To: Design
From: Engineering manager
Subject: Kick-off, two-wheeled solar robot for the construction kit

Our push-together kit needs a two-wheeled robot as its lead build. It is for children who want a character that drives, and for parents who want it to teach sunlight, gears and polarity. Plan for 200,000 kits a year.

**What it does**
- It drives straight, forward or in reverse as the child chooses. It needs no steering.
- In full sun, on a smooth level floor, it reaches at least 0.1 m/s. The drive is rated at 1.5 V and 0.2 W.
- On dull days it runs on one AAA cell (IEC R03, up to 10.5 x 44.5 mm). IEC 62115 applies: a child must not reach the cell without a tool.
- It has a head with eyes that the child can pose by hand. The light-catching surface can be aimed anywhere from level to 75 degrees from level. Every pose holds while it drives.
- It stays on its wheels when started in either direction, in any pose.
- The working gears can be seen.

**Limits**
- Standing, with anything that folds shut: 140 mm wide, 160 mm high and 150 mm long, over everything that sticks out.
- 150 g with the cell.
- It survives a hand pressing down on its body with 20 N.

**Fit with the kit**
- The kit joins at 4.0 mm holes, in pairs 5.5 mm apart. Its rotary drives are 3.2 mm hexagonal pegs. Outside pieces should be usable in other builds.
- Children build the wheels and legs and take them apart again by hand, with no more than 40 N on any joint. The head and the motor may come ready assembled.

Processes and suppliers are open.

# The design

**A fifth of a watt has to move it**

Full sun brings about 100 mW per cm². A 45 x 35 mm panel catches 1.58 W, so 0.2 W asks for 13% efficiency, which an ordinary panel gives. I buy one rated at 1.5 V and 150 mA.

That current settles the drive. A small 0.2 W can motor takes about 0.13 A at 1.5 V. Two motors would need 0.26 A, so there is one motor and one axle.

**Two big wheels, and something to lean on**

The panel and head sit on top, so the centre of mass lies above the axle and a bare two-wheeler would fall over. It needs a third support, behind, where the drive's reaction presses when it runs forward.

A plain skid is the simple answer. The centre of mass is about 9.4 mm behind the axle, so 142 g gives 0.142 x 9.81 x 9.4 = 13 mN m. The drive adds 7, and the tail stands 37 mm back: (13 + 7) / 37 = 0.54 N. At a friction of 0.3 a skid drags with 0.16 N, while the wheels push with only 7 / 50 = 0.14 N. So the tail gets two free wheels, 38 mm over their tyres. The robot leans back 14.6 degrees onto them.

In reverse the drive lifts the tail instead, with 8 mN m at a stall. The robot sets off at up to 0.16 / 0.142 = 1.1 m/s², and the 95 g besides the main wheels and their axle lie 43 mm above it on average, so their inertia adds 0.095 x 1.1 x 43 = 4.5 mN m. With neck and head fully forward the weight holds only about 5 against this, and the robot would fall on its face. So two front legs hang from the hangers: straight bars with eleven kit holes, their round toes 2.4 mm above the floor. They touch after 5.4 degrees of tipping, 24 mm ahead of the axle, where the weight still holds 1 mN m. A reach of (8 + 4.5 - 1) / (0.142 x 9.81) = 8 mm would do. Here a plain toe may slide. Its drag acts 50 mm below the axle and helps to right the body, so the toes press with 11.5 / (24 + 0.3 x 50) = 0.29 N and drag with 0.09 N, while the wheels push with 8 / 50 = 0.16 N.

The main wheels are 100 mm rings. A one-piece ring would be a large cavity that only ever makes a wheel. I make each ring from four identical quarters with lapped, studded ends and kit holes all round. Three links join it to a disc, and the fourth place stays empty.

**155 to 1 in a body 41.6 mm wide**

Rolling takes about 2.5 mN m at the axle (an estimate). The motor gives 0.075 mN m at 14,000 rpm. The train is 8 to 44 teeth, 10 to 52, 10 to 52, then 23 to 24, which makes 155 to 1. At 60% efficiency the axle gets 0.075 x 155 x 0.6 = 7 mN m at 90 rpm. With one 10-to-52 stage fewer it would get 1.3 mN m and stand still.

The first stage is a crown gear, so the motor can stand square to the shafts, between the side plates. The crown idles on the output shaft, and one more short shaft carries the middle gear. The last mesh carries 7 / 10.8 = 0.65 N. The finer teeth before it carry as much, at about 0.65 / (1.6 x 0.4 x 0.2) = 5 MPa of the 20 or so that moulded acetal gears bear. Couplings on the output shaft run in the side plates and offer a hexagonal socket on each side for other builds. Clear polycarbonate covers, front and rear, show the gears.

**An axle that a child leans on**

With 20 N on the body, each wheel takes 10 N, 25.25 mm outside the hanger that carries the axle. On the 4.7 mm journal that gives 10 x 25.25 / 10.2 = 25 MPa, which acetal stands with a yield of about 65. A 4 mm hexagon from the hanger outward would see nearly 40 MPa. So the journal runs on at full size into the hub gear, and the hexagon that drives the wheel starts only there.

**A head that stays where it is put**

The panel could lie on the body, but the head would shade it. It becomes the head's lid, hinged at the rear. The child can move three joints: neck, head and lid.

The head weighs about 45 g, 27.5 mm from the neck's pivot, so a fallen neck asks for 0.045 x 9.81 x 27.5 = 12 mN m. Plain plastic friction would change with every scatter of the mouldings. A squeezed rubber pad holds the neck, and two O-rings hold each of the other joints. I estimate 40, 45 and 7 mN m against 12, 5 and 1.5 needed.

**Where a 44.5 mm cell fits**

The body is 38.6 mm wide inside, so the cell can't lie across it. The head has 54 mm, and cell, spring and contacts take 48.9. The cell lies under the lid, beneath its own cover with one captive screw. Shoulders let only the plus pip reach its contact.

A primary cell must never be charged by the panel, so a three-way switch selects sun, off or cell. A 7.5 ohm fusible resistor protects the cell's circuit: with the leads shorted a fresh cell of 1.6 V puts at most 1.6² / 7.5 = 0.34 W into it, and it is rated for 0.5. How hot its ABS bed then gets is to be measured. The price is that the robot runs slower on the cell than in full sun.

**Polarity at the child's fingertips**

The lid's two hinge pins are plated brass and serve as terminals. A red and a black lead come from the motor, are pinched between two posts on the deck, and end in spring clips on these pins. Swapping the clips reverses the robot. Loops leave slack for neck and head.

**What 200,000 a year asks of the shapes**

All plastic pieces are injection moulded. ABS makes plates, discs and links. Acetal makes the drive's gears, axle and pins, which must spring or slide. TPE makes tyres and pad. Walls are mostly 1.1 to 1.5 mm, with 0.6 degrees of draft. Only the head's base, shell and lid need slides. Shafts and terminals come from wire; contacts and clips are stamped. Motor, panel, cell, switch, resistor, O-rings, cover screw and lead boots are bought.

The kit's pins are 0.015 mm larger than their holes (the studs 0.06, on a short band) and catch by about 0.3 mm on ramps, so that a pull frees them. An untuned mould doesn't hold such fits. The moulds must be cut steel-safe and tuned at trial.

**Order of assembly and service**

The gears build up on the right plate, then the deck goes in and the left plate closes the box. The covers snap on and hold the plates together. The axle follows with its hangers, then legs, tail wheels and main wheels. The neck plugs into the deck, and the ready-made head is pinned to it by two ear caps. Wheels and legs come off by hand. The covers' hooks are square, so these must be prised. The cell is changed with the lid open and one screw undone.

**Check against the brief**

- Size: met. At rest 126 wide and 140 high; 110 long over tyres and clips, about 125 with the lead loops. The head tilts up by 28 degrees, until the neck meets the end of its slot. The eyes then reach 60.1 mm from the neck's pivot, which stands 98.6 mm high, so no pose of the neck takes them above 159. At 49 degrees they would reach about 165; aiming doesn't use that travel.
- Mass: about 142 g by the volumes of the pieces; to be weighed.
- Speed: 0.47 m/s at the motor's rated speed; to be tested in real sun and on the cell.
- 1.5 V, 0.2 W: met in full sun, 1.5 x 0.13 = 0.195 W. The motor's own rating is 1.2 V, so its life at 1.5 V is to be tested.
- Forward and reverse: met, by swapping the clips. Both main wheels sit fast on one axle, so it runs straight.
- AAA cell behind a tool: met in layout; IEC 62115 to be tested.
- Aiming: met. The lid opens 90 degrees, and nodding the head 14.6 of its 17.5 degrees levels the panel.
- Poses hold: to be tested; the estimates leave at least three times the need.
- Stays on its wheels: met forward, missed in reverse. Forward, with all joints right back, at most 13 + 12 + 5 + 1.5 + 8 + 4.5 = 44 mN m press on the tail, and tipping over it takes 0.142 x 9.81 x 37 = 52. A stall in reverse lifts the tail with 8 mN m against 13, and a start with 8 + 4.5 = 12.5, too close for estimates. The head, which weighs on the neck with up to 12 mN m, uses up the 0.5 left within 0.5 / 12 = 0.04 rad. So with the neck more than about 2 degrees forward a start in reverse can tip it onto its front legs, which have 24 mm of reach where 8 would do, and the main wheels stay on the floor. The tail wheels don't, so the toes need small free wheels, or you must allow plain ones; that is still open. It also leans onto them on a slope of about 7 degrees.
- 20 N on the body: to be tested, with the ring's unspoked quarter on the floor.
- Visible gears: met.
- Kit holes and drives: met for the 4.0 mm holes, by which the outside pieces serve other builds, and for the output's sockets, which take the 3.2 mm pegs. The hub gears' hexagon is 4.0 mm, so they need an adapter, not in the model yet. The side plates' upper pairs and the holes in the tail legs' feet keep the 5.5 mm spacing too; the discs, hub gears and ring quarters don't, and must get such pairs or your leave to go without.
- Joints under 40 N: about 30 N expected; to be tested.
- Volume: not shown. The processes suit it, but the ring quarters alone come to 8 x 200,000 = 1.6 million a year; cavities, cycle times and assembly are to be worked out.

design.py (build123d, millimetres) builds the pieces and their assembly, and ends with product, the parts list, where each made piece names the folder of its shop programs. Its other words: bodies: what moves as one, the first standing still; joins: how the copies of a body hold; joints: a tree, each at 0 in the pose drawn; holds_by: the pair that keeps a setting, or hand, or load; flexible: thin and springy; stops: copies that meet at the end of a range; couples: gears, screws, belts and cables; rolls: how it runs on the floor; springs: their two ends; cables: drawn only; order: each copy with the way it comes from, and how far; show: about six seconds of the product at work; set: formed after fitting; along: threaded on before the wire is fixed; bends: pressed aside as the other moves; yearly: how many are made in a year; spec: the ratings, loads, sizes and flows of such a product; drives: what moves each axis. Part 1 of 3:

FILE: design.py
"""Wheel-bot: the two-wheeled build of a push-together solar robot kit."""

import math

from build123d import *


# Places are given with the body upright and the axle at the origin: x along the axle, y to the rear, z up.
# Angles about the axle run from the top toward the rear. STAND leans the whole back onto its tail wheels.

# ---- The kit's standards
DRAFT = 0.6
SHUT_OFF = 4  # the lean of a window's edge along which the mould's halves shut on each other
WALL = 1.5
RIB = 1.2
HOLE = 4.0
BOSS = 5.9
GRIP = 0.015  # a pin is so much larger than its hole, and the gear shaft's wire than the bores on it: 1.5% of strain at most, and a thumb's force on a pin
NIP = 0.02  # the same at the ears' stems and the hexagons, which have no barb
BAND, BAND_GRIP, STUD_BAND_GRIP = 1.4, 0.04, 0.06  # pegs, laps and studs are tight on a short band only: it stands more scatter for a thumb's force
PLAY, PIVOT_PLAY = 0.3, 0.2  # at the axle; at the output and the joints set by hand
END_PLAY = 0.2
LEAD_IN = 0.3
SEAT = 2.7  # the straight length of a deep hole
PIN = HOLE + GRIP
CATCH, SNAP_PLAY = 0.35, 0.05  # how far a barb reaches out; its play
WAIST, WAIST_LAND = HOLE - 2 * CATCH, 0.5  # the ring in a hole that a barb snaps behind
PAIR = 5.5  # between paired holes
THICK = 5.5  # rims, discs and legs
PLUG, PLUG_FLATS = 5.6, 4.2  # the neck's plug; the flats clock it in the deck
DRIVE_HEX = 3.2
PEG, PEG_LENGTH = 2.2, 2.5

# ---- Ring wheel
RING_R, RING_X = 50.0, 54.0  # RING_X: its outer face
RING_HOLE_R, RING_HOLES = 46.5, (-36, -16, 0, 16, 36)
RING_LIP_R, RING_ROOT_R = 39.2, 42.3
RING_TOOTH_R, RING_TOOTH_PITCH, RING_TOOTH_ROOT, RING_TOOTH_TIP = 39.7, 10, 4.4, 2.2
RING_POCKET, RING_CHANNEL = (44.2, 48.9), (40.2, 43.2)
LAP, SEAM = 4.5, 0.12  # half the lap and half the seam, in degrees
LAP_STUD, SEAM_NOTCH = 3.3, 0.7
QUARTERS, THIRDS = (0, 90, 180, 270), (0, 120, 240)  # ring segments and outer holes; inner holes
SPOKES = (74, 164, 254)  # where the spokes meet the ring
LINK, LINK_THICK, LINK_WALL, LINK_SLOT = 35.0, 5.6, 1.1, 2.0
DISC_R, DISC_OUTER_R, DISC_INNER_R = 16.1, 12.0, 6.1  # the last two: circles of holes
DISC_RING, DISC_RIM_R, DISC_WEB = (8.0, 9.1), 15.0, 1.3
LUG_R, LUG_THICK, LUG_ANGLE = 17.1, 1.1, 35
TYRE_R, TYRE_CORD = 19.0, 3.0
HUB_TIP_R, HUB_R, HUB_POCKET_R, HUB_TEETH, HUB_TOOTH_TURN = 14.2, 11.3, 9.0, 12, 12
HUB_THICK, HUB_TOOTH_THICK, HUB_BOSS, HUB_BOSS_LENGTH = 5.0, 2.3, 7.6, 5.5
HUB_RECESS, HUB_RIB = 0.5, 0.8
HUB_HEX, HUB_HEX_TURN, HUB_WELL = 4.0, 15, 4.8
HUB_FLOAT = 0.1  # how far each pin can shift, in or out, in its radial slot
HUB_SEAT, HUB_HEX_LENGTH, HUB_WAIST_Z = 3.0, 2 * SEAT, THICK / 2 + 0.3  # HUB_SEAT: on the axle's full diameter
SPOKE_LAG = math.degrees(math.acos((DISC_OUTER_R**2 + RING_HOLE_R**2 - LINK**2) / (2 * DISC_OUTER_R * RING_HOLE_R)))
HUB_TURN = {1: SPOKES[1] - SPOKE_LAG, -1: SPOKES[2] - SPOKE_LAG}  # by side
HUB_X = RING_X - THICK

# ---- Pins
SPOKE_HEAD, SPOKE_HEAD_LENGTH, SPOKE_NECK, SPOKE_NECK_LENGTH = 4.8, 2.1, 3.6, 1.2
SPLIT_HEAD, SPLIT_HEAD_LENGTH, SPLIT_COLLAR, SPLIT_COLLAR_LENGTH = 5.0, 1.7, 4.6, 2.3
SPLIT_SHANK, SLOT = 11.0, 1.0
SPOKE_TIP, SPOKE_TIP_LENGTH = 2.8, 0.8  # a hexagon small enough to pass the ring
SPOKE_SINK = 0.25  # the countersunk collar that keeps the link
STUD_GRIP, BARB_LENGTH, PRONG, LANCE = 8.0, 1.4, 6.8, 5.5  # the last two: from the root of the slot to the barb

# ---- Body
BODY_X, BODY_Y, BODY_BOTTOM = 20.8, 20.0, 9.0
INNER_X = BODY_X - WALL
TOP_FRONT = [(-BODY_Y, 51.8), (-11.0, 52.2), (-9.2, 55.4), (-7.7, 55.4)]
TOP_NOTCH, TOP_REAR = (-2.0, 50.9), [(4.2, 52.7), (BODY_Y, 53.2)]
TOP_FLANGE = 4.0
UPPER_HOLES = [(12.0, 47.4), (14.5, 42.5)]
MIDDLE_HOLE, HANGER_HOLE = (7.8, 30.3), (16.0, 15.5)
STUD_FLOAT = 0.15  # how far a hanger's rear stud can shift each way in the side plate's slot
HOLE_DEPTH, BOSS_X = 4.3, 15.2
HOOK_Z, HOOK_HEIGHT, HOOK_X, HOOK_THICK, BARB = (15.6, 45.8), 4.3, 18.9, 1.2, 0.55
HOOK_PLAY, HOOK_LAND, HOOK_NOSE = 0.15, 0.2, 0.25  # the barb's room past the cover's ledge, its flat, and how far behind the shank's face its ramp begins
TIE_X, TIE_Z, TIE_LENGTH = (17.7, 19.05), (34.0, 37.0), 1.3  # tabs that the covers hold together
FLOOR_Y, FLOOR_WINDOW_Y, FLOOR_WINDOW_X = 12.5, 8.5, {1: 3.4, -1: 10.5}  # by side
POSTS = [(-11.0, 13.9), (11.0, 13.9)]
POST, SOCKET_POST, POST_END_X = 3.6, 4.6, -12.0
DECK_Z, DECK_TONGUE = 42.0, 10.5
DECK_SOCKET_DEPTH, DECK_SOCKET_WALL = 7.6, 1.1
LATCH_WIDTH, LATCH_DEPTH, LATCH_CATCH = 2.9, 7.0, 0.3  # the tapered finger in the deck's socket that keeps the neck; the width is at its root
DECK_NOTCH = (0.8, 6.6)  # for the motor's tail
LEAD_GRIP, LEAD_GRIP_POST, LEAD_GRIP_HEIGHT, LEAD = (-6.0, 17.5), 2.2, 3.5, 0.9  # two posts that pinch the leads and aim them through the rear notch
COVER_X, COVER_BOTTOM, COVER_TOP, COVER_THICK = 20.4, 8.4, 52.1, 3.0
COVER_WALL, COVER_EDGE, COVER_CORNER, COVER_TOP_CORNER = 1.4, 0.6, 1.5, 1.2
COVER_TOP_NOTCH, COVER_BOTTOM_NOTCH = (11.0, 8.7, 42.0), (4.6, 3.2, 12.3)  # half widths at mouth and floor, height of the floor
COVER_HOLE_X, COVER_HOLE_Z, COVER_BOSS_DEPTH = 15.9, 29.6, 5.0
LEDGE, LEDGE_X, RECESS_X, RECESS_HEIGHT = 1.4, 18.85, 16.8, 5.2

# ---- Gearbox
FINE, COARSE, PRESSURE = 0.4, 0.9, 20
MOTOR_TEETH, CROWN_TEETH, PINION_TEETH, WHEEL_TEETH, OUTPUT_TEETH, AXLE_TEETH = 8, 44, 10, 52, 23, 24
MOTOR_SHIFT, MOTOR_ADDENDUM, PINION_SHIFT, PINION_ADDENDUM, WHEEL_ADDENDUM, BACKLASH = 0.45, 0.85, 0.35, 0.95, 1.1, 0.1  # in modules
RATIO = CROWN_TEETH / MOTOR_TEETH * (WHEEL_TEETH / PINION_TEETH) ** 2 * AXLE_TEETH / OUTPUT_TEETH  # 155
OUTPUT_Z = COARSE * (OUTPUT_TEETH + AXLE_TEETH) / 2
GREEN_ANGLE, GREEN_REACH = -55, FINE * (PINION_TEETH + WHEEL_TEETH) / 2
SHAFT, SHAFT_EDGE, SHAFT_PLAY, SHAFT_GRIP, GEAR_HUB, WHEEL_FACE = 1.5, 0.2, 0.08, 0.02, 4.0, 1.6
GEAR_SHAFT_X, GEAR_SHAFT_LENGTH, ROUND_SHAFT_X, ROUND_SHAFT_LENGTH = -13.3, 30.0, -3.0, 18.0
KNURL = 1.55  # over the crests of the gear shaft's straight knurls, as plated, +0 -0.02: they bite the pressed bores, and the red gear slips over them
WHITE_X, WHITE_LENGTH, WHITE_WHEEL = 0.0, 3.5, 1.0
COLLAR, COLLAR_X, COLLAR_LENGTH = 2.4, WHITE_X + WHITE_LENGTH, 0.5  # on the gear shaft: the white gear is pressed home against it
GREEN_X, GREEN_LENGTH, GREEN_WHEEL = 0.15, 7.1, 5.2
RED_X, RED_FLOAT, RED_DISC = 9.8, 0.3, 1.15  # RED_FLOAT: what is left between collar and coupling with every press fit home
RED_LENGTH = RED_X - RED_FLOAT - COLLAR_X - COLLAR_LENGTH
# The crown is drawn as it runs, thrust against its coupling and that against the right plate.
CROWN_BAND, CROWN_TIP, CROWN_ROOT = (8.6, 9.8), 1.45, 2.3  # the last two: from the motor's axis
CROWN_PLAY = 0.18  # its flanks are set back by so much along its axis, for the scatter of plate, coupling and disc
MOTOR_ANGLE, MOTOR_X, MOTOR_FACE = 33, RED_X - RED_DISC - CROWN_ROOT, 11.5  # MOTOR_FACE: from the output axis
MOTOR_D, MOTOR_FLATS, MOTOR_LENGTH, MOTOR_SHAFT, MOTOR_SHAFT_LENGTH = 10.0, 8.0, 15.0, 1.0, 4.2  # M20 frame
MOTOR_NOSE, MOTOR_NOSE_LENGTH, MOTOR_TAG_X, MOTOR_PINION_LENGTH, MOTOR_RPM = 4.0, 0.6, 3.2, 3.3, 14000
MOTOR_PINION_R, MOTOR_PINION_GRIP = FINE * (MOTOR_TEETH / 2 + MOTOR_SHIFT + MOTOR_ADDENDUM), 0.04  # over its tips; its bore is so much under the smooth shaft
CRADLE_X, CRADLE_UPPER_END, CRADLE_CLEAR = 4.0, 19.2, 0.6  # CRADLE_CLEAR: from the pinion's tips to the front wall
COUPLING, COUPLING_BODY, COUPLING_END, COUPLING_SEAT, COUPLING_SOCKET, THRUST_X = 6.0, 7.2, 24.2, 5.0, 6.5, 17.5
OUTPUT_GEAR_X, OUTPUT_FACE = -9.2, 3.0

# ---- Axle and hangers
AXLE_HEX, JOURNAL, AXLE_LUG = 4.8, 4.7, (1.8, 0.8, 1.5)  # AXLE_LUG: width, height, length
AXLE_TURN = HUB_TURN[1] + HUB_HEX_TURN + 30
AXLE_GEAR_X, SHROUD_R, SHROUD, AXLE_GEAR_FACE, AXLE_GEAR_HUB = -4.6, 11.7, 1.1, 2.5, 4.7
SHROUD_GROOVE, SHROUD_RECESS_R, SHROUD_HOLE_R, SHROUD_HOLE, SHROUD_HOLES = (7.2, 8.8), 6.2, 5.0, 1.6, 6
SLEEVE, SLEEVE_LENGTH, SLEEVE_COLLAR, SLEEVE_SLOT, SLEEVE_RECESS = 7.6, 8.4, 1.6, 2.2, (6.0, 0.5)
SPACER, SPACER_BORE, SPACER_COLLAR, SPACER_COLLAR_LENGTH = 6.4, JOURNAL + 0.05, 6.9, 2.7
HANGER_Y, HANGER_BOTTOM, HANGER_TOP, HANGER_BLOCK = 19.3, -3.7, 11.0, 7.0
HANGER_THIN, HANGER_THICK = 2.5, 5.2
HANGER_LUG_Y, HANGER_LUG_Z, HANGER_EAR = 12.7, (8.5, 18.7), 0.6
HANGER_X = BODY_X + HANGER_THICK
HANGER_WELL, HANGER_WELL_D, HANGER_POCKET = (3.1, 6.0), 4.6, (3.8, 2.4)  # HANGER_POCKET: its upper inner corner
SPACER_LENGTH = HUB_X - HUB_THICK - HUB_BOSS_LENGTH - HANGER_X - END_PLAY
AXLE_STEP_X = HUB_X - HUB_THICK - HUB_BOSS_LENGTH + HUB_SEAT
AXLE_BARB_X = HUB_X + THICK / 2 + WAIST_LAND / 2 + SNAP_PLAY
LEG_HOLES = [(HANGER_HOLE[0] - PAIR, -0.5), (HANGER_HOLE[0], -0.5)]
END_HOLES = [*LEG_HOLES, (HANGER_HOLE[0], LEG_HOLES[1][1] + PAIR)]
FRONT_LEG = [(-HANGER_HOLE[0], END_HOLES[2][1] - k * PAIR) for k in range(11)]  # its holes, from the top; the toe round the last one clears the floor by 2.4

# ---- Tail
KNEE, TAIL = (31.6, -16.0), (43.6, -20.7)
FOOT_HOLES, FOOT_POCKET, ANKLE_WINDOW = [(45.2, -13.45), (50.6, -12.4)], (47.1, -17.6), [(35.8, -16.4), (39.8, -16.7)]
LEG_WIDTH, KNEE_D, ANKLE, FOOT_PEG, FOOT_PEG_LENGTH, FOOT_COLLAR = 6.4, 7.6, 4.0, 3.3, 3.6, (4.6, 0.6)
THIGH_HOLE, THIGH_POCKET = 0.25, (0.48, 0.7)  # shares of the way from hip to knee
LEG_X = BODY_X + HANGER_THIN
LEAN = math.degrees(math.asin((RING_R - TYRE_R) / math.hypot(*TAIL)) - math.atan2(-TAIL[1], TAIL[0]))
STAND = Pos(0, 0, RING_R) * Rot(-LEAN, 0, 0)

# ---- Neck
NECK, EAR = (0.0, 50.2), (6.4, 76.9)  # the two pivots
NECK_FOOT, NECK_FOOT_TOP, NECK_FOOT_HEIGHT, TONGUE, TONGUE_R = 16.0, 13.2, 2.0, 2.0, 3.6
NECK_HALF, BARREL, BARREL_X, PIVOT, TRUNNION_X, NECK_TOP = 3.5, 5.4, 8.1, 3.0, 6.0, 7.8
NECK_EYE, NECK_PEG_LENGTH, PLUG_LENGTH = 11.6, 2.2, 8.3
BRAKE, BRAKE_SQUEEZE, BRAKE_ANGLE = (2.2, 3.6), 0.5, 28  # the rubber pad on the tongue: length and width
NECK_FRONT, NECK_REAR = [(-2.4, 1.2), (0.1, 7.0), (2.0, 16.0)], [(10.2, 12.0), (9.1, 6.8), (7.6, 4.2), (6.4, 4.0), (4.6, 0.4), (1.5, -2.2)]  # from the lower pivot
HEAD_RING, HEAD_GROOVE, HEAD_GROOVE_DEPTH = (6, 1.5), (6.3, 9.7), 1.0  # O-ring, bore and cord: stretched 5% into its groove, squeezed 20% by the fork
HEAD_RING_X = NECK_HALF + (END_PLAY - HEAD_GROOVE_DEPTH) / 2
NECK_PEGS = [(5.0, 8.2), (6.2, 19.6)]
NECK_POCKETS = [[(2.4, 10.9), (8.8, 10.9), (9.0, 13.4), (2.9, 13.4)], [(3.1, 14.4), (9.0, 14.4), (9.0, 17.0), (3.4, 17.0)]]
NECK_PANEL, NECK_PANEL_DEPTH = [(0.2, 4.6), (6.4, 4.9), (8.2, 7.2), (8.8, 10.0), (1.8, 10.0)], 0.2

# ---- Head
HEAD_X, FACE_Y, HEAD_TOP, CHIN_Z = 28.5, -24.8, 86.4, 60.7
FACE_THICK, FRONT_WALL = 1.2, 1.2
SHELL_Y = FACE_Y + FACE_THICK
BASE_Y = SHELL_Y + FRONT_WALL
FLOOR_Z, RIM_Z, HEAD_TIP_Y = 69.5, 77.8, 28.2
HEAD_FLOOR = FLOOR_Z + WALL
CHIN = [(-21.0, CHIN_Z), (-14.2, FLOOR_Z)]
CHEEK = [(BASE_Y, 73.4), (-19.0, 73.4), (-15.0, RIM_Z)]
NAPE_Y, NAPE_TOP = 19.0, 80.8
HINGE, KNUCKLE_R, KNUCKLE_EDGE = (23.9, 85.3), 3.7, 0.7
NAPE_SLOPE = (HEAD_TIP_Y - NAPE_Y) / (HINGE[1] - FLOOR_Z)
OUTER_KNUCKLE, INNER_KNUCKLE, KNUCKLE_GROOVE, KNUCKLE_GROOVE_DEPTH = (21.4, 27.5), (12.2, 16.4), (14.2, 15.2), 0.35
HINGE_RING, HINGE_GLAND, HINGE_GLAND_WIDTH = (3.8, 1), 5.55, 1.4  # O-ring, bore and cord: stretched 5% on the pin, squeezed 20%, its gland 69% full
HINGE_RING_X = sum(KNUCKLE_GROOVE) / 2
TERMINAL_PIN, TERMINAL_PIN_X, TERMINAL_ROUND = 4.0, 13.1, 8.1
TERMINAL_NOSE, TERMINAL_NOSE_LENGTH, TERMINAL_SQUARE, TERMINAL_SQUARE_LENGTH, TERMINAL_POST, TERMINAL_POST_LENGTH = 2.9, 0.9, 2.8, 3.4, 2.0, 1.6
TERMINAL_POST_X = TERMINAL_PIN_X + TERMINAL_ROUND + TERMINAL_SQUARE_LENGTH
PIN_CRADLE_X, PIN_BLOCK = (17.8, 20.2), 3.2  # the cradle beside each inner knuckle; how far it reaches ahead of the pin
LID_X, LID_Y, LID_THICK, LID_BAR = 25.0, (-22.1, 19.5), 2.5, 1.0  # LID_BAR: the bar's underside below the hinge
LID_RIB_X, LID_RIB_Y, LID_RIB_DEPTH, LID_NICK = 13.2, 0.0, 2.0, (10.0, 1.5)  # LID_NICK: for a fingernail
LID_STOP_X, LID_STOP_Z, NAPE_BEAM_Y = (6.0, 11.9), 82.0, 21.0  # two stops close to the knuckles, on a beam between the cradles
LID_WINDOW_X, LID_WINDOW_Y = (7.0, 11.0), (24.9, 26.7)
LID_RELIEF = 8.0  # an opening under the panel, so that the neck's eye and its gate marks pass free
PANEL, PANEL_Y, PAD = (45.0, 35.0, 1.0), -1.5, (8.0, 30.0, 0.5)
PAD_X, PAD_CORNER, PANEL_TAB = 17.0, 1.0, (9.5, 11.0)
EYE_X, EYE_Z, EYE_STALK, EYE_STALK_LENGTH, EYE_DOME = 15.0, 73.3, 16.6, 8.2, 3.0
EYE_ROOT = FACE_THICK / 2  # the fillet round each stalk, under its ring, and inside its dome
EYE_RING, EYE_RING_LENGTH, EYE_RIBS, EYE_RIB, EYE_RIB_HEIGHT = (21.2, 19.6), 12.5, 12, 1.3, 1.05
EAR_D, EAR_THICK, EAR_EDGE, EAR_DIMPLE, EAR_DIMPLE_DEPTH = 14.2, 4.2, 1.0, 7.2, 0.6
EAR_BOSS, EAR_BOSS_X, EAR_STEM, EAR_NOSE, SHELL_LUG = 7.4, 26.5, 3.6, 0.7, (6.8, 1.35)
FORK_THICK, FORK_TOP, FORK_BRIDGE_Z, FORK_RAMP = 2.0, 81.9, 76.5, (0.5, 2.0)  # FORK_RAMP: leads the friction rings in
EYE_PLAY, EYE_NUB, EYE_NUB_WIDTH, EYE_NUB_LENGTH = 0.05, 0.07, 0.8, 4.5  # on the radius: three low ribs on the stalk grip the ring
FACE_PEGS, FACE_STAKE_HEIGHT = [(x, z) for x in (-23.0, 23.0) for z in (66.5, 80.5)], 0.4
SHELL_PEGS, SHELL_PEG = [(x, y) for x in (-26.3, 26.3) for y in (-12.7, 16.0)], 1.9
LID_POSTS = [(-19.0, -18.0), (19.0, -18.0)]
NECK_SLOT = (-2.6, 14.7)  # its rear end stops the head's upward tilt, so that the eyes stay below 160 in every pose of the neck
FRONT_GAP = 26.5  # half the opening between the two flanges at the front of the base, at their top
CELL, CELL_D, CELL_LENGTH = (-7.6, 76.0), 10.3, 44.3  # IEC R03 (AAA), 10.5 x 44.5 at most; plus on the left
CELL_RIB_X, CELL_RIB_Z, BAY_HALF, BAY_BLOCK_Z = 9.0, 73.5, 4.6, 76.9  # the saddles and the bay's end blocks
PIP_GAP, PIP_DEPTH, CELL_TRAVEL = 4.2, 0.6, 1.0  # only the pip (3.8 x 0.8) passes the plus shoulders; the minus ones stop the cell
SPRING_WIRE, SPRING_D, SPRING_COILS, SPRING_FREE, SPRING_FITTED = 0.4, 3.6, 4, 5.7, 4.0  # 3 N on the cell
CONTACT_THICK, CONTACT_WIDTH, CONTACT_HEIGHT, CONTACT_BARB = 0.3, 6.6, 8.1, 0.09
CONTACT_TAG, CONTACT_TAG_WIDTH, CONTACT_HOLE, CONTACT_SLOT = 9.6, 2.1, 0.9, 0.5
CONTACT_X = (CELL_LENGTH + SPRING_FITTED) / 2  # the contacts' faces
MARK, MARK_SIZE, MARK_LINE, MARK_HEIGHT = (17.0, -11.1), 2.6, 0.7, 0.3  # plus and minus in the bay's floor
DOOR_X, DOOR_LEG_X, DOOR_HALF, DOOR_ROOF, DOOR_R, DOOR_NOTCH = 24.9, 23.6, 5.4, 81.35, 2.0, (3.9, 74.5)  # the cell cover, inside
DOOR_SCREW, DOOR_LUG_Z, DOOR_LUG, DOOR_LUG_THICK, DOOR_BOSS, KERB_X, KERB_HEIGHT = (0.0, -17.6), 79.2, 5.6, 1.4, 4.8, (10.0, 16.0), 2.5
SCREW, SCREW_LENGTH, SCREW_HEAD, SCREW_HEAD_HEIGHT, SCREW_WAIST, SCREW_WAIST_LENGTH = 2.2, 6.5, 4.0, 1.6, 1.6, 1.8  # ST2.2
SCREW_HOLE, SCREW_PILOT, SCREW_PILOT_DEPTH = 2.0, 1.7, 8.0  # the thread behind SCREW_HOLE keeps the screw in the cover
STAKE, STAKE_HEAD, STAKE_HEIGHT = 1.9, 3.8, 0.7
SWITCH, SWITCH_SIZE, SWITCH_TRAVEL, SWITCH_KNOB, SWITCH_TAG_PITCH = (-14.0, 16.0), (8.6, 4.0, 4.0), 2.0, 2.0, 2.5
SWITCH_EAR_X, SWITCH_EAR_THICK = 6.3, 0.3
RESISTOR, RESISTOR_D, RESISTOR_LENGTH, RESISTOR_LEG, RESISTOR_REACH = (-19.5, 6.6, 72.8), 3.2, 9.0, 0.6, 5.8
CLIP_X, CLIP_THICK, CLIP_ANGLE, CLIP_PRESS = 16.9, 0.6, 108, 0.1
CLIP_HALF, CLIP_MOUTH, CLIP_THROAT, CLIP_FLANK, CLIP_ROOT = 3.0, (-2.4, 2.3), 1.7, 26, 10.2  # it pulls off at about 5 N
CLIP_TAIL, CLIP_TAIL_HALF, CLIP_LENGTH, CLIP_HOLE, BOOT_LENGTH, BOOT_WALL = 12.2, 1.3, 15.2, 1.0, 6.0, 0.5


# ---- Helpers
def polar(r, angle):
    """y and z at a distance r and an angle from the top toward the rear."""
    return r * math.sin(math.radians(angle)), r * math.cos(math.radians(angle))


def around(r, angle):
    """x and y in a sketch."""
    return polar(r, angle)[::-1]


def mirrored(points):
    return [(side * u, v) for u, v in points for side in (-1, 1)]


def drafted(sketch, start, end, angle=DRAFT):
    """The sketch raised from one height to another: true to size at start, its sides leaning in toward end."""
    solids = []
    for face in sketch.faces():
        prism = Solid.extrude(Pos(Z=start) * face, (0, 0, end - start))
        sides = [f for f in prism.faces() if abs(f.normal_at().Z) < 0.5]
        solids.append(prism.draft(sides, Plane((0, 0, start), z_dir=(0, 0, end - start)), angle) if angle else prism)
    return Compound(solids)


def raised(sketch, start, end):
    return drafted(sketch, start, end, 0)


def across(sketch, start, end):
    """A side view (y, z), drawn out along x."""
    return Plane.YZ.location * raised(sketch, start, end)


def outline(*points):
    with BuildSketch() as s:
        with BuildLine():
            Polyline(*points, close=True)
        make_face()
    return s.sketch


def panel(u0, u1, v0, v1):
    with BuildSketch() as s:
        with Locations(((u0 + u1) / 2, (v0 + v1) / 2)):
            Rectangle(abs(u1 - u0), abs(v1 - v0))
    return s.sketch


def spots(points, d):
    with BuildSketch() as s:
        with Locations(*points):
            Circle(d / 2)
    return s.sketch


def bar(a, b, width):
    with BuildSketch() as s:
        SlotCenterPoint(((a[0] + b[0]) / 2, (a[1] + b[1]) / 2), b, width)
    return s.sketch


def hexagon(flats, turn=0):
    with BuildSketch() as s:
        RegularPolygon(flats / 2, 6, major_radius=False, rotation=turn)
    return s.sketch


def sector(r0, r1, a0, a1):
    with BuildSketch() as s:
        with BuildLine():
            for r in (r0, r1):
                ThreePointArc(around(r, a0), around(r, (a0 + a1) / 2), around(r, a1))
            for a in (a0, a1):
                Line(around(r0, a), around(r1, a))
        make_face()
    return s.sketch


def softened(sketch, r):
    """A pocket's outline with its corners rounded, so that the mould has no knife edges."""
    faces = []
    for face in sketch.faces():
        for inner in face.outer_wire().offset_2d(-r).wires():
            faces.append(Face(inner.offset_2d(r)))
    return Sketch(faces)


def turned(*points, start=0, sweep=360):
    """The profile (r, z) revolved about z."""
    with BuildPart() as p:
        with BuildSketch(Plane.XZ.rotated((0, 0, start))):
            add(outline(*points))
        revolve(axis=Axis.Z, revolution_arc=sweep)
    return p.part


def rod(d, start, end, lead=LEAD_IN):
    """A pin along z, with a lead-in at its end."""
    back = math.copysign(lead, start - end)
    return turned((0, start), (d / 2, start), (d / 2, end + back), (d / 2 - lead, end), (0, end))


def peg(d, start, end):
    """A peg along z for a hole of diameter d: a free pilot, and a tight band at its root."""
    way, band, pilot = math.copysign(1, end - start), (d + BAND_GRIP) / 2, (d - SNAP_PLAY) / 2
    return turned((0, start), (band, start), (band, start + way * BAND), (pilot, start + way * (BAND + 0.2)), (pilot, end - way * LEAD_IN), (pilot - LEAD_IN, end), (0, end))


def bore(d, mouth, end, lead=0.15, through=False):
    """A hole along z, with a lead-in at its mouth (and at its end, if it goes through)."""
    step = math.copysign(lead, end - mouth)
    far = [(d / 2, end - step), (d / 2 + lead, end)] if through else [(d / 2, end)]
    return turned((0, mouth), (d / 2 + lead, mouth), (d / 2, mouth + step), *far, (0, end))


def socket(d, mouth, end, lead=0.15):
    """A deep blind hole along z: a straight seat at the bottom, and draft from there to the mouth."""
    way = math.copysign(1, end - mouth)
    wide = d / 2 + 2 * taper(abs(end - mouth) - SEAT)
    return turned((0, mouth), (wide + lead, mouth), (wide, mouth + way * lead), (d / 2, end - way * SEAT), (d / 2, end), (0, end))


def waisted(length, middle):
    """A hole along z with a ring in it, ramped at 45 degrees both ways, so that a pull frees the pin."""
    r, ring, land = HOLE / 2, WAIST / 2, WAIST_LAND / 2
    return turned((0, 0), (r + 0.1, 0), (r, 0.1), (r, middle - land - CATCH), (ring, middle - land), (ring, middle + land), (r, middle + land + CATCH), (r, length - 0.1), (r + 0.1, length), (0, length))


def slotted(hole, reach):
    """A round hole along z, drawn out by reach each way along x."""
    with BuildPart() as p:
        with Locations((-reach, 0)):
            add(hole)
        split(bisect_by=Plane.YZ.offset(-reach), keep=Keep.BOTTOM)
        extrude(p.faces().sort_by(Axis.X)[-1], amount=reach)
        mirror(about=Plane.YZ)
    return p.part


def barb(d, root, tip, sides=(-1, 1)):
    """A snap head down z that reaches CATCH beyond the diameter d along x, and passes d when it is bent in."""
    r = d / 2
    with BuildPart() as p:
        with Locations(*[(side * CATCH, 0) for side in sides]):
            add(turned((0, root), (r - CATCH, root), (r, root - CATCH), (r, min(root - CATCH - 0.1, tip + CATCH)), (r - CATCH, tip), (0, tip)))
    return p.part


def waisted_shank(middle, end):
    """A pin down z from 0, stepped for the ring at middle."""
    step, r = middle + WAIST_LAND / 2 + SNAP_PLAY, (WAIST - SNAP_PLAY) / 2
    return turned((0, 0), (PIN / 2, 0), (PIN / 2, step + PIN / 2 - r), (r, step), (r, end), (0, end))


def plug_section(grow=0.0):
    """The neck's plug, its flats square to x."""
    with BuildSketch() as s:
        Circle(PLUG / 2 + grow)
        Rectangle(PLUG_FLATS + 2 * grow, 2 * PLUG, mode=Mode.INTERSECT)
    return s.sketch


def knuckle(start, end):
    """A barrel on the lid's hinge line, with rounded ends."""
    with BuildPart() as p:
        Cylinder(KNUCKLE_R, abs(end - start))
        fillet(p.edges().filter_by(GeomType.CIRCLE), KNUCKLE_EDGE)
    return Plane.YZ.location * Pos(*HINGE, (start + end) / 2) * p.part


def stake(d, foot, grip, head, staked):
    """A stud along z through a piece grip thick: as moulded, or with its end pressed hot into a head."""
    top = foot + grip
    with BuildPart() as p:
        add(raised(spots([(0, 0)], d), foot, top))
        add(raised(spots([(0, 0)], STAKE_HEAD if staked else d), top, top + head * (1 if staked else (STAKE_HEAD / d) ** 2)))
    return p.part


def taper(length, angle=DRAFT):
    return abs(length) * math.tan(math.radians(angle))


def half_tooth(module, teeth, shift, r):
    """Half the angle of an involute tooth at radius r, in degrees."""
    base, pressure = module * teeth / 2 * math.cos(math.radians(PRESSURE)), math.radians(PRESSURE)
    here = math.acos(min(base / r, 1))
    return math.degrees((math.pi / 2 + 2 * shift * math.tan(pressure) - BACKLASH) / teeth + math.tan(pressure) - pressure - math.tan(here) + here)


def gear(module, teeth, shift=0.0, addendum=1.0):
    """An involute gear with a tooth on +x."""
    pitch = module * teeth / 2
    root, tip = pitch + module * (shift - 1.25), pitch + module * (shift + addendum)
    foot = max(root, pitch * math.cos(math.radians(PRESSURE)))
    edges = []
    for k in range(teeth):
        middle, step = 360 * k / teeth, 360 / teeth
        flank = lambda r, side, turn=0: around(r, middle + turn + side * half_tooth(module, teeth, shift, r))
        for side in (-1, 1):
            edges.append(Edge.make_three_point_arc(flank(foot, side), flank((foot + tip) / 2, side), flank(tip, side)))
            if foot > root:
                edges.append(Edge.make_line(flank(root, side), flank(foot, side)))
        edges.append(Edge.make_three_point_arc(flank(tip, -1), around(tip, middle), flank(tip, 1)))
        edges.append(Edge.make_three_point_arc(flank(root, 1), around(root, middle + step / 2), flank(root, -1, step)))
    return Sketch([Face(Wire(edges))])


def fine_pinion():
    return gear(FINE, PINION_TEETH, PINION_SHIFT, PINION_ADDENDUM)


def fine_wheel():
    return gear(FINE, WHEEL_TEETH, -PINION_SHIFT, WHEEL_ADDENDUM)


def meshing(tooth, teeth, other, toward):
    """Where the other gear has a tooth, if it lies at the angle toward from a gear that has one at tooth."""
    return toward + 180 - (tooth - toward) * teeth / other + 180 / other


def nape(z):
    """The slanted back of the head."""
    return NAPE_Y + (z - FLOOR_Z) * NAPE_SLOPE


GREEN = (polar(GREEN_REACH, GREEN_ANGLE)[0], OUTPUT_Z + polar(GREEN_REACH, GREEN_ANGLE)[1])
OUTPUT = (0.0, OUTPUT_Z)


# ---- Wheels
def make_rim_segment():
    """A quarter of a ring: pockets at z = 0, the smooth face and the teeth at z = THICK, a lap at each end."""
    mid, lean, boss = THICK / 2, taper(THICK / 2), math.degrees(BOSS / 2 / RING_HOLE_R)
    with BuildPart() as p:
        add(turned((RING_LIP_R + lean, 0), (RING_R - LEAD_IN, 0), (RING_R - lean, LEAD_IN), (RING_R, mid), (RING_LIP_R, mid), start=LAP - 45 + SEAM, sweep=90 - 2 * SEAM))
        add(turned((RING_ROOT_R, mid), (RING_R, mid), (RING_R - lean, THICK - LEAD_IN), (RING_R - LEAD_IN, THICK), (RING_ROOT_R + lean, THICK), start=-LAP - 45 + SEAM, sweep=90 - 2 * SEAM))
        tooth = outline((RING_TOOTH_R, -RING_TOOTH_TIP / 2), (RING_ROOT_R + 0.3, -RING_TOOTH_ROOT / 2), (RING_ROOT_R + 0.3, RING_TOOTH_ROOT / 2), (RING_TOOTH_R, RING_TOOTH_TIP / 2))
        with PolarLocations(0, 90 // RING_TOOTH_PITCH, -45, 90):
            add(drafted(tooth, mid, THICK))
        # pockets between the holes, and the channel behind the teeth
        for a0, a1 in zip(RING_HOLES, RING_HOLES[1:]):
            add(drafted(sector(*RING_POCKET, a0 + boss, a1 - boss), 0, THICK - RIB), mode=Mode.SUBTRACT)
        add(drafted(sector(*RING_POCKET, RING_HOLES[-1] + boss, 45 + LAP - 1.5), 0, mid - RIB), mode=Mode.SUBTRACT)
        add(drafted(sector(*RING_CHANNEL, LAP - 45 + 1.7, 45 + LAP - 1.7), 0, mid - RIB), mode=Mode.SUBTRACT)
        core = outline((RING_CHANNEL[0] + 0.6, -0.5), (RING_CHANNEL[1] - 0.2, -0.9), (RING_CHANNEL[1] - 0.2, 0.9), (RING_CHANNEL[0] + 0.6, 0.5))
        with PolarLocations(0, 8, RING_TOOTH_PITCH - 45, 80):
            add(drafted(core, mid - RIB, THICK - WALL), mode=Mode.SUBTRACT)
        with Locations(*[around(RING_HOLE_R, a) for a in RING_HOLES]):
            add(waisted(THICK, mid), mode=Mode.SUBTRACT)
        for shift, face in ((LAP, 0), (-LAP, THICK)):
            with BuildSketch(mode=Mode.PRIVATE) as notches:
                with PolarLocations(RING_R, 2, shift - 45, 180):
                    RegularPolygon(SEAM_NOTCH, 4)
            add(raised(notches.sketch, mid, face), mode=Mode.SUBTRACT)
        with Locations(around(RING_HOLE_R, 45)):
            add(peg(LAP_STUD, mid, THICK))
        with Locations(around(RING_HOLE_R, -45)):
            add(bore(LAP_STUD, mid, THICK), mode=Mode.SUBTRACT)
    return p.part


def make_spoke_link():
    """Two half moons about a middle boss; the end holes lie on x."""
    moon = LINK / 4
    second = around(moon, math.degrees(2 * math.asin(PAIR / 2 / moon)))
    second = (moon + second[0], second[1])
    with BuildPart() as p:
        with BuildSketch(mode=Mode.PRIVATE) as half:
            with Locations((moon, 0)):
                Circle(moon + BOSS / 2)
            split(bisect_by=Plane.ZX)
            add(bar((0, 0), (LINK / 2, 0), BOSS))
        with BuildSketch(mode=Mode.PRIVATE) as window:
            with Locations((moon, 0)):
                Circle(moon + BOSS / 2 - LINK_WALL)
            add(panel(-LINK, LINK, -LINK, LINK_WALL - BOSS / 2), mode=Mode.SUBTRACT)
            Circle(BOSS / 2, mode=Mode.SUBTRACT)
            add(bar((LINK / 2, 0), second, BOSS), mode=Mode.SUBTRACT)
        with BuildSketch(mode=Mode.PRIVATE) as shape:
            with PolarLocations(0, 2):
                add(half.sketch)
            with PolarLocations(0, 2):
                add(softened(window.sketch, 0.5), mode=Mode.SUBTRACT)
        for way in (-1, 1):
            add(drafted(shape.sketch, 0, way * LINK_THICK / 2))
        with BuildSketch(mode=Mode.PRIVATE) as web:  # it leaves a slot along the straight wall
            with Locations((moon, 0)):
                Circle(moon + BOSS / 2 - LINK_WALL / 2)
            add(panel(-LINK, LINK, -LINK, LINK_SLOT), mode=Mode.SUBTRACT)
        with PolarLocations(0, 2):
            add(raised(web.sketch, -LINK_WALL / 2, LINK_WALL / 2))
        with Locations((0, 0), (LINK / 2, 0), (-LINK / 2, 0), second, (-second[0], -second[1])):
            add(bore(HOLE, LINK_THICK / 2, -LINK_THICK / 2, SPOKE_SINK, through=True), mode=Mode.SUBTRACT)
    return p.part


def make_disc():
    """The ribbed face is z = 0, the dished face z = THICK; three lugs on each keep the tyre."""
    mid, lean, ring_in, ring_out = THICK / 2, taper(THICK / 2), *DISC_RING
    low, high = mid - DISC_WEB / 2, mid + DISC_WEB / 2
    holes = [(0, 0), *(around(DISC_INNER_R, a) for a in THIRDS), *(around(DISC_OUTER_R, a) for a in QUARTERS)]
    with BuildPart() as p:
        add(turned((0, 0), (ring_out, 0), (ring_out + 0.1, low), (DISC_RIM_R - 0.5, low), (DISC_RIM_R, 0), (DISC_R - lean, 0), (DISC_R, mid), (DISC_R - lean, THICK),
                   (DISC_RIM_R, THICK), (DISC_OUTER_R + 0.4, high), (ring_out + 1.2, high), (ring_out, THICK), (ring_in + 0.1, THICK), (ring_in - 0.2, THICK - 0.5), (0, THICK - 0.5)))
        for face, way, turn in ((THICK, -1, 0), (0, 1, 60)):
            lug = turned((DISC_RIM_R + 0.3, mid), (DISC_R, mid), (DISC_R + 0.15, mid - way * 0.75), (LUG_R, face + way * LUG_THICK), (LUG_R, face), (DISC_RIM_R + 0.3, face), start=turn - LUG_ANGLE / 2, sweep=LUG_ANGLE)
            gusset = Plane.XZ.location * raised(outline((ring_out + 1.5, mid), (DISC_RIM_R + 0.3, mid), (DISC_RIM_R + 0.3, face + way * 0.1), (ring_out + 1.5, mid - way * DISC_WEB / 2)), -0.5, 0.5)
            with PolarLocations(0, 3):
                add(lug)
            with PolarLocations(0, 4, 45):
                add(gusset)
        for d, points in ((BOSS, holes[4:]), (BOSS - 0.1, holes[:4])):
            for face in (0, THICK):
                add(drafted(spots(points, d), mid, face))
        with BuildSketch(mode=Mode.PRIVATE) as pockets:
            Circle(ring_in)
            for point in holes[1:4]:
                add(bar((0, 0), point, 3), mode=Mode.SUBTRACT)
            add(spots(holes[:4], BOSS), mode=Mode.SUBTRACT)
            Rectangle(1, 2 * ring_out, mode=Mode.SUBTRACT)
        wide = Sketch([f for f in pockets.faces() if f.area > 5])
        add(drafted(softened(wide, 0.5), 0, THICK - 0.5 - DISC_WEB), mode=Mode.SUBTRACT)
        with Locations(*holes[1:4]):
            add(bore(HOLE, THICK, 0, 0.1, through=True), mode=Mode.SUBTRACT)
        with Locations(holes[0], *holes[4:]):
            add(waisted(THICK, mid), mode=Mode.SUBTRACT)
    return p.part


def make_tyre():
    with BuildPart() as p:
        Torus(TYRE_R - TYRE_CORD / 2, TYRE_CORD / 2)
    return p.part


def make_hub_gear():
    """The flat face at z = 0 lies on the disc; the axle seats on its full diameter in the boss and drives the hexagon behind it.
    The disc's three pins sit in short radial slots, which take up the scatter of their circle and still drive without play."""
    teeth_z, top = HUB_THICK - HUB_TOOTH_THICK, HUB_THICK + HUB_BOSS_LENGTH
    holes = [around(DISC_INNER_R, a) for a in THIRDS]
    with BuildPart() as p:
        add(turned((0, 0), (HUB_R - LEAD_IN, 0), (HUB_R - 0.05, LEAD_IN), (HUB_R, teeth_z), (HUB_R - 0.05, HUB_THICK), (0, HUB_THICK)))
        tooth = outline((HUB_R - 0.8, -2.2), (HUB_R + 1, -2.0), (HUB_TIP_R, -1.1), (HUB_TIP_R, 1.1), (HUB_R + 1, 2.0), (HUB_R - 0.8, 2.2))
        with PolarLocations(0, HUB_TEETH, HUB_TOOTH_TURN):
            add(drafted(tooth, teeth_z, HUB_THICK))
        with BuildSketch(mode=Mode.PRIVATE) as pockets:
            Circle(HUB_POCKET_R)
            Circle(HUB_BOSS / 2, mode=Mode.SUBTRACT)
            add(spots(holes, BOSS), mode=Mode.SUBTRACT)
        add(drafted(softened(pockets.sketch, 0.5), HUB_THICK, WALL), mode=Mode.SUBTRACT)
        with BuildSketch(mode=Mode.PRIVATE) as recess:
            Circle(HUB_POCKET_R + 0.05)
            with PolarLocations(HUB_POCKET_R, 3):
                Rectangle(1.6, HUB_RIB, mode=Mode.SUBTRACT)
        add(drafted(recess.sketch, HUB_THICK, HUB_THICK - HUB_RECESS), mode=Mode.SUBTRACT)
        add(drafted(spots([(0, 0)], HUB_BOSS - 0.1), HUB_THICK - HUB_RECESS, top))
        with PolarLocations(DISC_INNER_R, len(holes)):
            add(slotted(waisted(HUB_THICK, HUB_WAIST_Z), HUB_FLOAT), mode=Mode.SUBTRACT)
        add(bore(JOURNAL - GRIP, top, top - HUB_SEAT, LEAD_IN), mode=Mode.SUBTRACT)
        add(raised(hexagon(HUB_HEX + NIP, HUB_HEX_TURN), top - HUB_SEAT, 0), mode=Mode.SUBTRACT)
        add(drafted(hexagon(HUB_HEX + NIP + 2 * taper(SEAT), HUB_HEX_TURN), top - HUB_SEAT, top - HUB_SEAT - SEAT), mode=Mode.SUBTRACT)
        add(drafted(spots([(0, 0)], HUB_WELL), 0, top - HUB_SEAT - HUB_HEX_LENGTH), mode=Mode.SUBTRACT)
    return p.part


def make_spoke_pin():
    """z = 0 is the link's outer face; a countersunk collar keeps the link, and the head stands above it on a neck. A barbed lance in its side catches behind the hole's ring."""
    top, tip, neck = SPOKE_NECK_LENGTH + SPOKE_HEAD_LENGTH, -LINK_THICK - THICK, SPOKE_NECK / 2
    middle, cap = -LINK_THICK - THICK / 2, tip + SPOKE_TIP_LENGTH
    root, free = middle - WAIST_LAND / 2 - SNAP_PLAY, cap + 0.85
    with BuildPart() as p:
        add(turned((0, -SPOKE_SINK), (HOLE / 2, -SPOKE_SINK), (HOLE / 2 + SPOKE_SINK, 0), (neck + 0.2, 0), (neck, 0.3), (neck, SPOKE_NECK_LENGTH - 0.2), (SPOKE_HEAD / 2, SPOKE_NECK_LENGTH + 0.2),
                   (SPOKE_HEAD / 2, top - LEAD_IN), (SPOKE_HEAD / 2 - LEAD_IN, top), (0, top)))
        add(waisted_shank(middle, cap))
        add(barb(WAIST - SNAP_PLAY, root, free, sides=(1,)))
        add(Plane.XZ.location * raised(outline((-0.25, root + LANCE), (SLOT - 0.25, root + LANCE), (SLOT - 0.25, free), (PIN, free), (PIN, cap), (-0.25, cap)), -PIN, PIN), mode=Mode.SUBTRACT)
        add(raised(hexagon(SPOKE_TIP), tip, cap))
        add(raised(panel(-SLOT / 2, SLOT / 2, -SPOKE_HEAD, SPOKE_HEAD), top - 1, top), mode=Mode.SUBTRACT)
    return p.part


def make_split_pin():
    """z = 0 is the face under the head; the two prongs catch behind the ring in the second piece."""
    top, collar, middle = SPLIT_COLLAR_LENGTH + SPLIT_HEAD_LENGTH, SPLIT_COLLAR / 2, -THICK - HUB_WAIST_Z
    root = middle - WAIST_LAND / 2 - SNAP_PLAY
    with BuildPart() as p:
        add(turned((0, 0), (collar, 0), (collar, SPLIT_COLLAR_LENGTH - 0.2), (SPLIT_HEAD / 2, SPLIT_COLLAR_LENGTH), (SPLIT_HEAD / 2, top - LEAD_IN), (SPLIT_HEAD / 2 - LEAD_IN, top), (0, top)))
        add(waisted_shank(middle, root))
        add(barb(WAIST - SNAP_PLAY, root, -SPLIT_SHANK))
        add(raised(panel(-SLOT / 2, SLOT / 2, -PIN, PIN), -SPLIT_SHANK, root + PRONG), mode=Mode.SUBTRACT)
    return p.part

def make_stud():
    """z = 0 is its flush, countersunk end, with a tight band under it; the prongs catch behind the second piece."""
    root, rim, band, r = -STUD_GRIP - SNAP_PLAY, HOLE / 2 + LEAD_IN, (HOLE + STUD_BAND_GRIP) / 2, HOLE / 2
    with BuildPart() as p:
        add(turned((0, 0), (rim, 0), (band, band - rim), (band, -BAND), (r, -BAND - 0.2), (r, root), (0, root)))
        add(barb(HOLE, root, root - BARB_LENGTH))
        add(raised(panel(-SLOT / 2, SLOT / 2, -PIN, PIN), root - BARB_LENGTH, root + PRONG), mode=Mode.SUBTRACT)
    return p.part


# ---- Axle
def make_hex_axle():
    """Its shoulders lie between the hangers, and two lugs keep the gear in mesh.
    Each journal runs on at full size into the hub gear; behind it a solid hexagon drives the wheel, and beyond that two prongs snap into the disc."""
    shoulder, drive_end, tip = BODY_X - END_PLAY, AXLE_STEP_X + HUB_HEX_LENGTH, AXLE_BARB_X + BARB_LENGTH
    prongs, (lug_width, lug_height, lug_length) = WAIST - SNAP_PLAY, AXLE_LUG
    with BuildPart() as p:
        add(raised(hexagon(AXLE_HEX), 0, -shoulder))
        add(rod(JOURNAL, -shoulder, -AXLE_STEP_X, 0.15))
        add(raised(hexagon(HUB_HEX, 30), -AXLE_STEP_X, -drive_end) & rod(JOURNAL, -AXLE_STEP_X, -drive_end, 0.6))
        add(raised(spots([(0, 0)], prongs), -drive_end, -AXLE_BARB_X))
        add(barb(prongs, -AXLE_BARB_X, -tip))
        add(raised(panel(-SLOT / 2, SLOT / 2, -HUB_HEX, HUB_HEX), -drive_end - 0.1, -tip), mode=Mode.SUBTRACT)
        mirror(about=Plane.XY)
        add(raised(panel(-lug_width / 2, lug_width / 2, -AXLE_HEX / 2 - lug_height, AXLE_HEX / 2 + lug_height), AXLE_GEAR_X, AXLE_GEAR_X + lug_length))
    return p.part


def make_axle_gear():
    """z = 0 is the shroud's face; the teeth stand behind it."""
    back = SHROUD + AXLE_GEAR_FACE
    with BuildPart() as p:
        add(raised(gear(COARSE, AXLE_TEETH), SHROUD, back))
        add(turned((SHROUD_R + 0.1, back - 0.8), (SHROUD_R + 0.1, back), (SHROUD_R - 1.2, back)), mode=Mode.SUBTRACT)
        add(turned((0, 0), (SHROUD_R - LEAD_IN, 0), (SHROUD_R + 0.02, LEAD_IN), (SHROUD_R + 0.02, SHROUD), (0, SHROUD)))
        add(turned((SHROUD_GROOVE[0], 0), (SHROUD_GROOVE[1], 0), (SHROUD_GROOVE[1] - 0.2, 0.8), (SHROUD_GROOVE[0] + 0.2, 0.8)), mode=Mode.SUBTRACT)
        add(turned((SLEEVE / 2, 0), (SHROUD_RECESS_R, 0), (SHROUD_RECESS_R - 0.1, 0.4), (SLEEVE / 2 + 0.1, 0.4)), mode=Mode.SUBTRACT)
        add(turned((SLEEVE / 2, back), (8.4, back), (8.3, 2), (SLEEVE / 2 + 0.1, 2)), mode=Mode.SUBTRACT)
        add(drafted(spots([(0, 0)], SLEEVE), back, AXLE_GEAR_HUB))
        with PolarLocations(SHROUD_HOLE_R, SHROUD_HOLES, 180 / SHROUD_HOLES):
            Hole(SHROUD_HOLE / 2)
        add(raised(hexagon(AXLE_HEX + 2 * NIP), 0, AXLE_GEAR_HUB), mode=Mode.SUBTRACT)
    return p.part


def make_sleeve():
    """z = 0 lies against the axle gear; the two slots let it spring on the hexagon."""
    collar, half = SLEEVE_LENGTH - SLEEVE_COLLAR, SLEEVE_SLOT / 2
    crown = collar - 0.6 - half
    with BuildPart() as p:
        add(drafted(spots([(0, 0)], SLEEVE), collar, 0))
        add(raised(hexagon(SLEEVE + 0.1), collar, SLEEVE_LENGTH) & rod(SLEEVE + 1.4, collar, SLEEVE_LENGTH, 0.6))
        with BuildSketch(Plane.XZ):
            with BuildLine():
                Polyline((-half, crown), (-half - taper(crown), 0), (half + taper(crown), 0), (half, crown))
                ThreePointArc((half, crown), (0, crown + half), (-half, crown))
            make_face()
        extrude(amount=SLEEVE, both=True, mode=Mode.SUBTRACT)
        add(raised(hexagon(AXLE_HEX - NIP), 0, SLEEVE_LENGTH), mode=Mode.SUBTRACT)
        add(raised(spots([(0, 0)], SLEEVE_RECESS[0]), SLEEVE_LENGTH, SLEEVE_LENGTH - SLEEVE_RECESS[1]), mode=Mode.SUBTRACT)
    return p.part


def make_axle_spacer():
    """A tube slipped over the axle's journal, from the hanger at z = 0 to the hub gear."""
    collar, inside = SPACER_LENGTH - SPACER_COLLAR_LENGTH, SPACER_BORE / 2
    with BuildPart() as p:
        add(turned((inside, SEAT), (inside, 0.1), (inside + 0.1, 0), (SPACER / 2 - taper(collar), 0), (SPACER / 2, collar - 0.3), (SPACER_COLLAR / 2 - taper(SPACER_COLLAR_LENGTH), collar),
                   (SPACER_COLLAR / 2, SPACER_LENGTH), (inside + taper(SPACER_LENGTH - SEAT), SPACER_LENGTH)))
    return p.part


def make_hanger():
    """Seen from its side, the axle at the origin; z = 0 lies on the side plate."""
    lug_y, ear = HANGER_HOLE[0], HANGER_LUG_Z[1] + HANGER_EAR
    with BuildPart() as p:
        with BuildSketch(mode=Mode.PRIVATE) as thick:
            add(panel(-HANGER_Y, HANGER_Y, HANGER_LUG_Z[0], HANGER_TOP))
            add(panel(-HANGER_BLOCK, HANGER_BLOCK, HANGER_BOTTOM, HANGER_TOP))
            for side in (-1, 1):
                add(panel(side * HANGER_LUG_Y, side * HANGER_Y, *HANGER_LUG_Z))
            fillet(thick.vertices().group_by(Axis.Y)[-1], 0.9)
            for side in (-1, 1):
                add(panel(side * lug_y - 2.2, side * lug_y + 2.2, HANGER_HOLE[1], ear))
        with BuildSketch(mode=Mode.PRIVATE) as thin:
            add(thick.sketch)
            add(panel(-HANGER_Y, HANGER_Y, HANGER_BOTTOM, HANGER_TOP))
            fillet(thin.vertices().group_by(Axis.Y)[0], 1)
        add(drafted(thin.sketch, HANGER_THIN, 0))
        add(drafted(thick.sketch, HANGER_THIN, HANGER_THICK))
        with Locations(*mirrored([HANGER_HOLE])):
            add(bore(HOLE, HANGER_THICK, 0, LEAD_IN), mode=Mode.SUBTRACT)
            add(raised(panel(-SLOT / 2, SLOT / 2, 0, ear), 0, HANGER_THICK), mode=Mode.SUBTRACT)
        with Locations(*mirrored(END_HOLES)):
            add(bore(HOLE, HANGER_THIN, 0), mode=Mode.SUBTRACT)
        add(bore(JOURNAL + PLAY, 0, HANGER_THICK, LEAD_IN, through=True), mode=Mode.SUBTRACT)
        # cored from the inner face
        for side in (-1, 1):
            add(drafted(panel(side * HANGER_POCKET[0], side * (HANGER_BLOCK - 1.1), HANGER_BOTTOM + RIB, HANGER_POCKET[1]), 0, HANGER_THICK - RIB), mode=Mode.SUBTRACT)
            add(drafted(panel(side * (HANGER_LUG_Y + RIB), side * (HANGER_Y - RIB), HANGER_LUG_Z[0] + RIB, HANGER_HOLE[1] - 3.2), 0, HANGER_THICK - RIB), mode=Mode.SUBTRACT)
        add(drafted(spots(mirrored([HANGER_WELL]), HANGER_WELL_D), 0, HANGER_THICK - RIB), mode=Mode.SUBTRACT)
    return p.part


def make_tail_leg():
    """A dog-leg, seen from its side with the axle at the origin; alike on both faces."""
    hip, (instep, toe) = LEG_HOLES[1], FOOT_HOLES
    along = lambda f: tuple(a + f * (b - a) for a, b in zip(hip, KNEE))
    sole = math.degrees(math.atan2(toe[1] - TAIL[1], toe[0] - TAIL[0]))
    with BuildPart() as p:
        with BuildSketch(mode=Mode.PRIVATE) as shape:
            for a, b in ((LEG_HOLES[0], hip), (hip, KNEE), (TAIL, instep), (instep, toe), (TAIL, toe)):
                add(bar(a, b, LEG_WIDTH))
            add(bar(KNEE, (instep[0] - 1, (instep[1] + TAIL[1]) / 2), ANKLE))
            add(spots([KNEE], KNEE_D))
        for way in (-1, 1):
            add(drafted(shape.sketch, 0, way * THICK / 2))
            add(drafted(bar(*map(along, THIGH_POCKET), LEG_WIDTH - 2 * RIB), way * THICK / 2, way * WALL / 2), mode=Mode.SUBTRACT)
            add(drafted(spots([FOOT_POCKET], 2.6), way * THICK / 2, way * WALL / 2), mode=Mode.SUBTRACT)
            add(drafted(bar(*ANKLE_WINDOW, ANKLE - 2 * RIB), way * THICK / 2, 0), mode=Mode.SUBTRACT)
        for y, z in (TAIL, toe):  # pegs on the sole, for other builds
            with Locations(Plane((y, z, 0), x_dir=(*around(1, sole), 0), z_dir=(*around(1, sole - 90), 0))):
                add(raised(hexagon(FOOT_PEG), LEG_WIDTH / 2 - 0.7, LEG_WIDTH / 2 + FOOT_PEG_LENGTH))
                add(raised(spots([(0, 0)], FOOT_COLLAR[0]), LEG_WIDTH / 2 - 1, LEG_WIDTH / 2 + FOOT_COLLAR[1]))
        with Locations(*LEG_HOLES):
            add(bore(HOLE, THICK / 2, -THICK / 2, LEAD_IN, through=True), mode=Mode.SUBTRACT)
        with Locations(along(THIGH_HOLE), KNEE, *FOOT_HOLES):
            add(bore(HOLE, THICK / 2, -THICK / 2, through=True), mode=Mode.SUBTRACT)
        with Locations(TAIL):
            add(bore(PIN + PIVOT_PLAY, THICK / 2, -THICK / 2, 0.1, through=True), mode=Mode.SUBTRACT)
    return p.part


def make_front_leg():
    """A straight bar of kit holes, seen from its side with the axle at the origin; alike on both faces. Its toe catches the robot when it tips forward."""
    with BuildPart() as p:
        for way in (-1, 1):
            add(drafted(bar(FRONT_LEG[0], FRONT_LEG[-1], LEG_WIDTH), 0, way * THICK / 2))
        with Locations(*FRONT_LEG):
            add(bore(HOLE, THICK / 2, -THICK / 2, LEAD_IN, through=True), mode=Mode.SUBTRACT)
    return p.part


# ---- Body
MOTOR_FRAME = Pos(*OUTPUT) * Rot(0, 0, 90 - MOTOR_ANGLE)  # in a side view: x along the motor, from the output axis


def top_edge(drop):
    """The side plate's notched top edge, and all below it down to the height drop."""
    with BuildSketch() as s:
        with BuildLine():
            Polyline(TOP_REAR[0], TOP_REAR[1], (BODY_Y, drop), (-BODY_Y, drop), *TOP_FRONT)
            ThreePointArc(TOP_FRONT[-1], TOP_NOTCH, TOP_REAR[0])
        make_face()
    return s.sketch
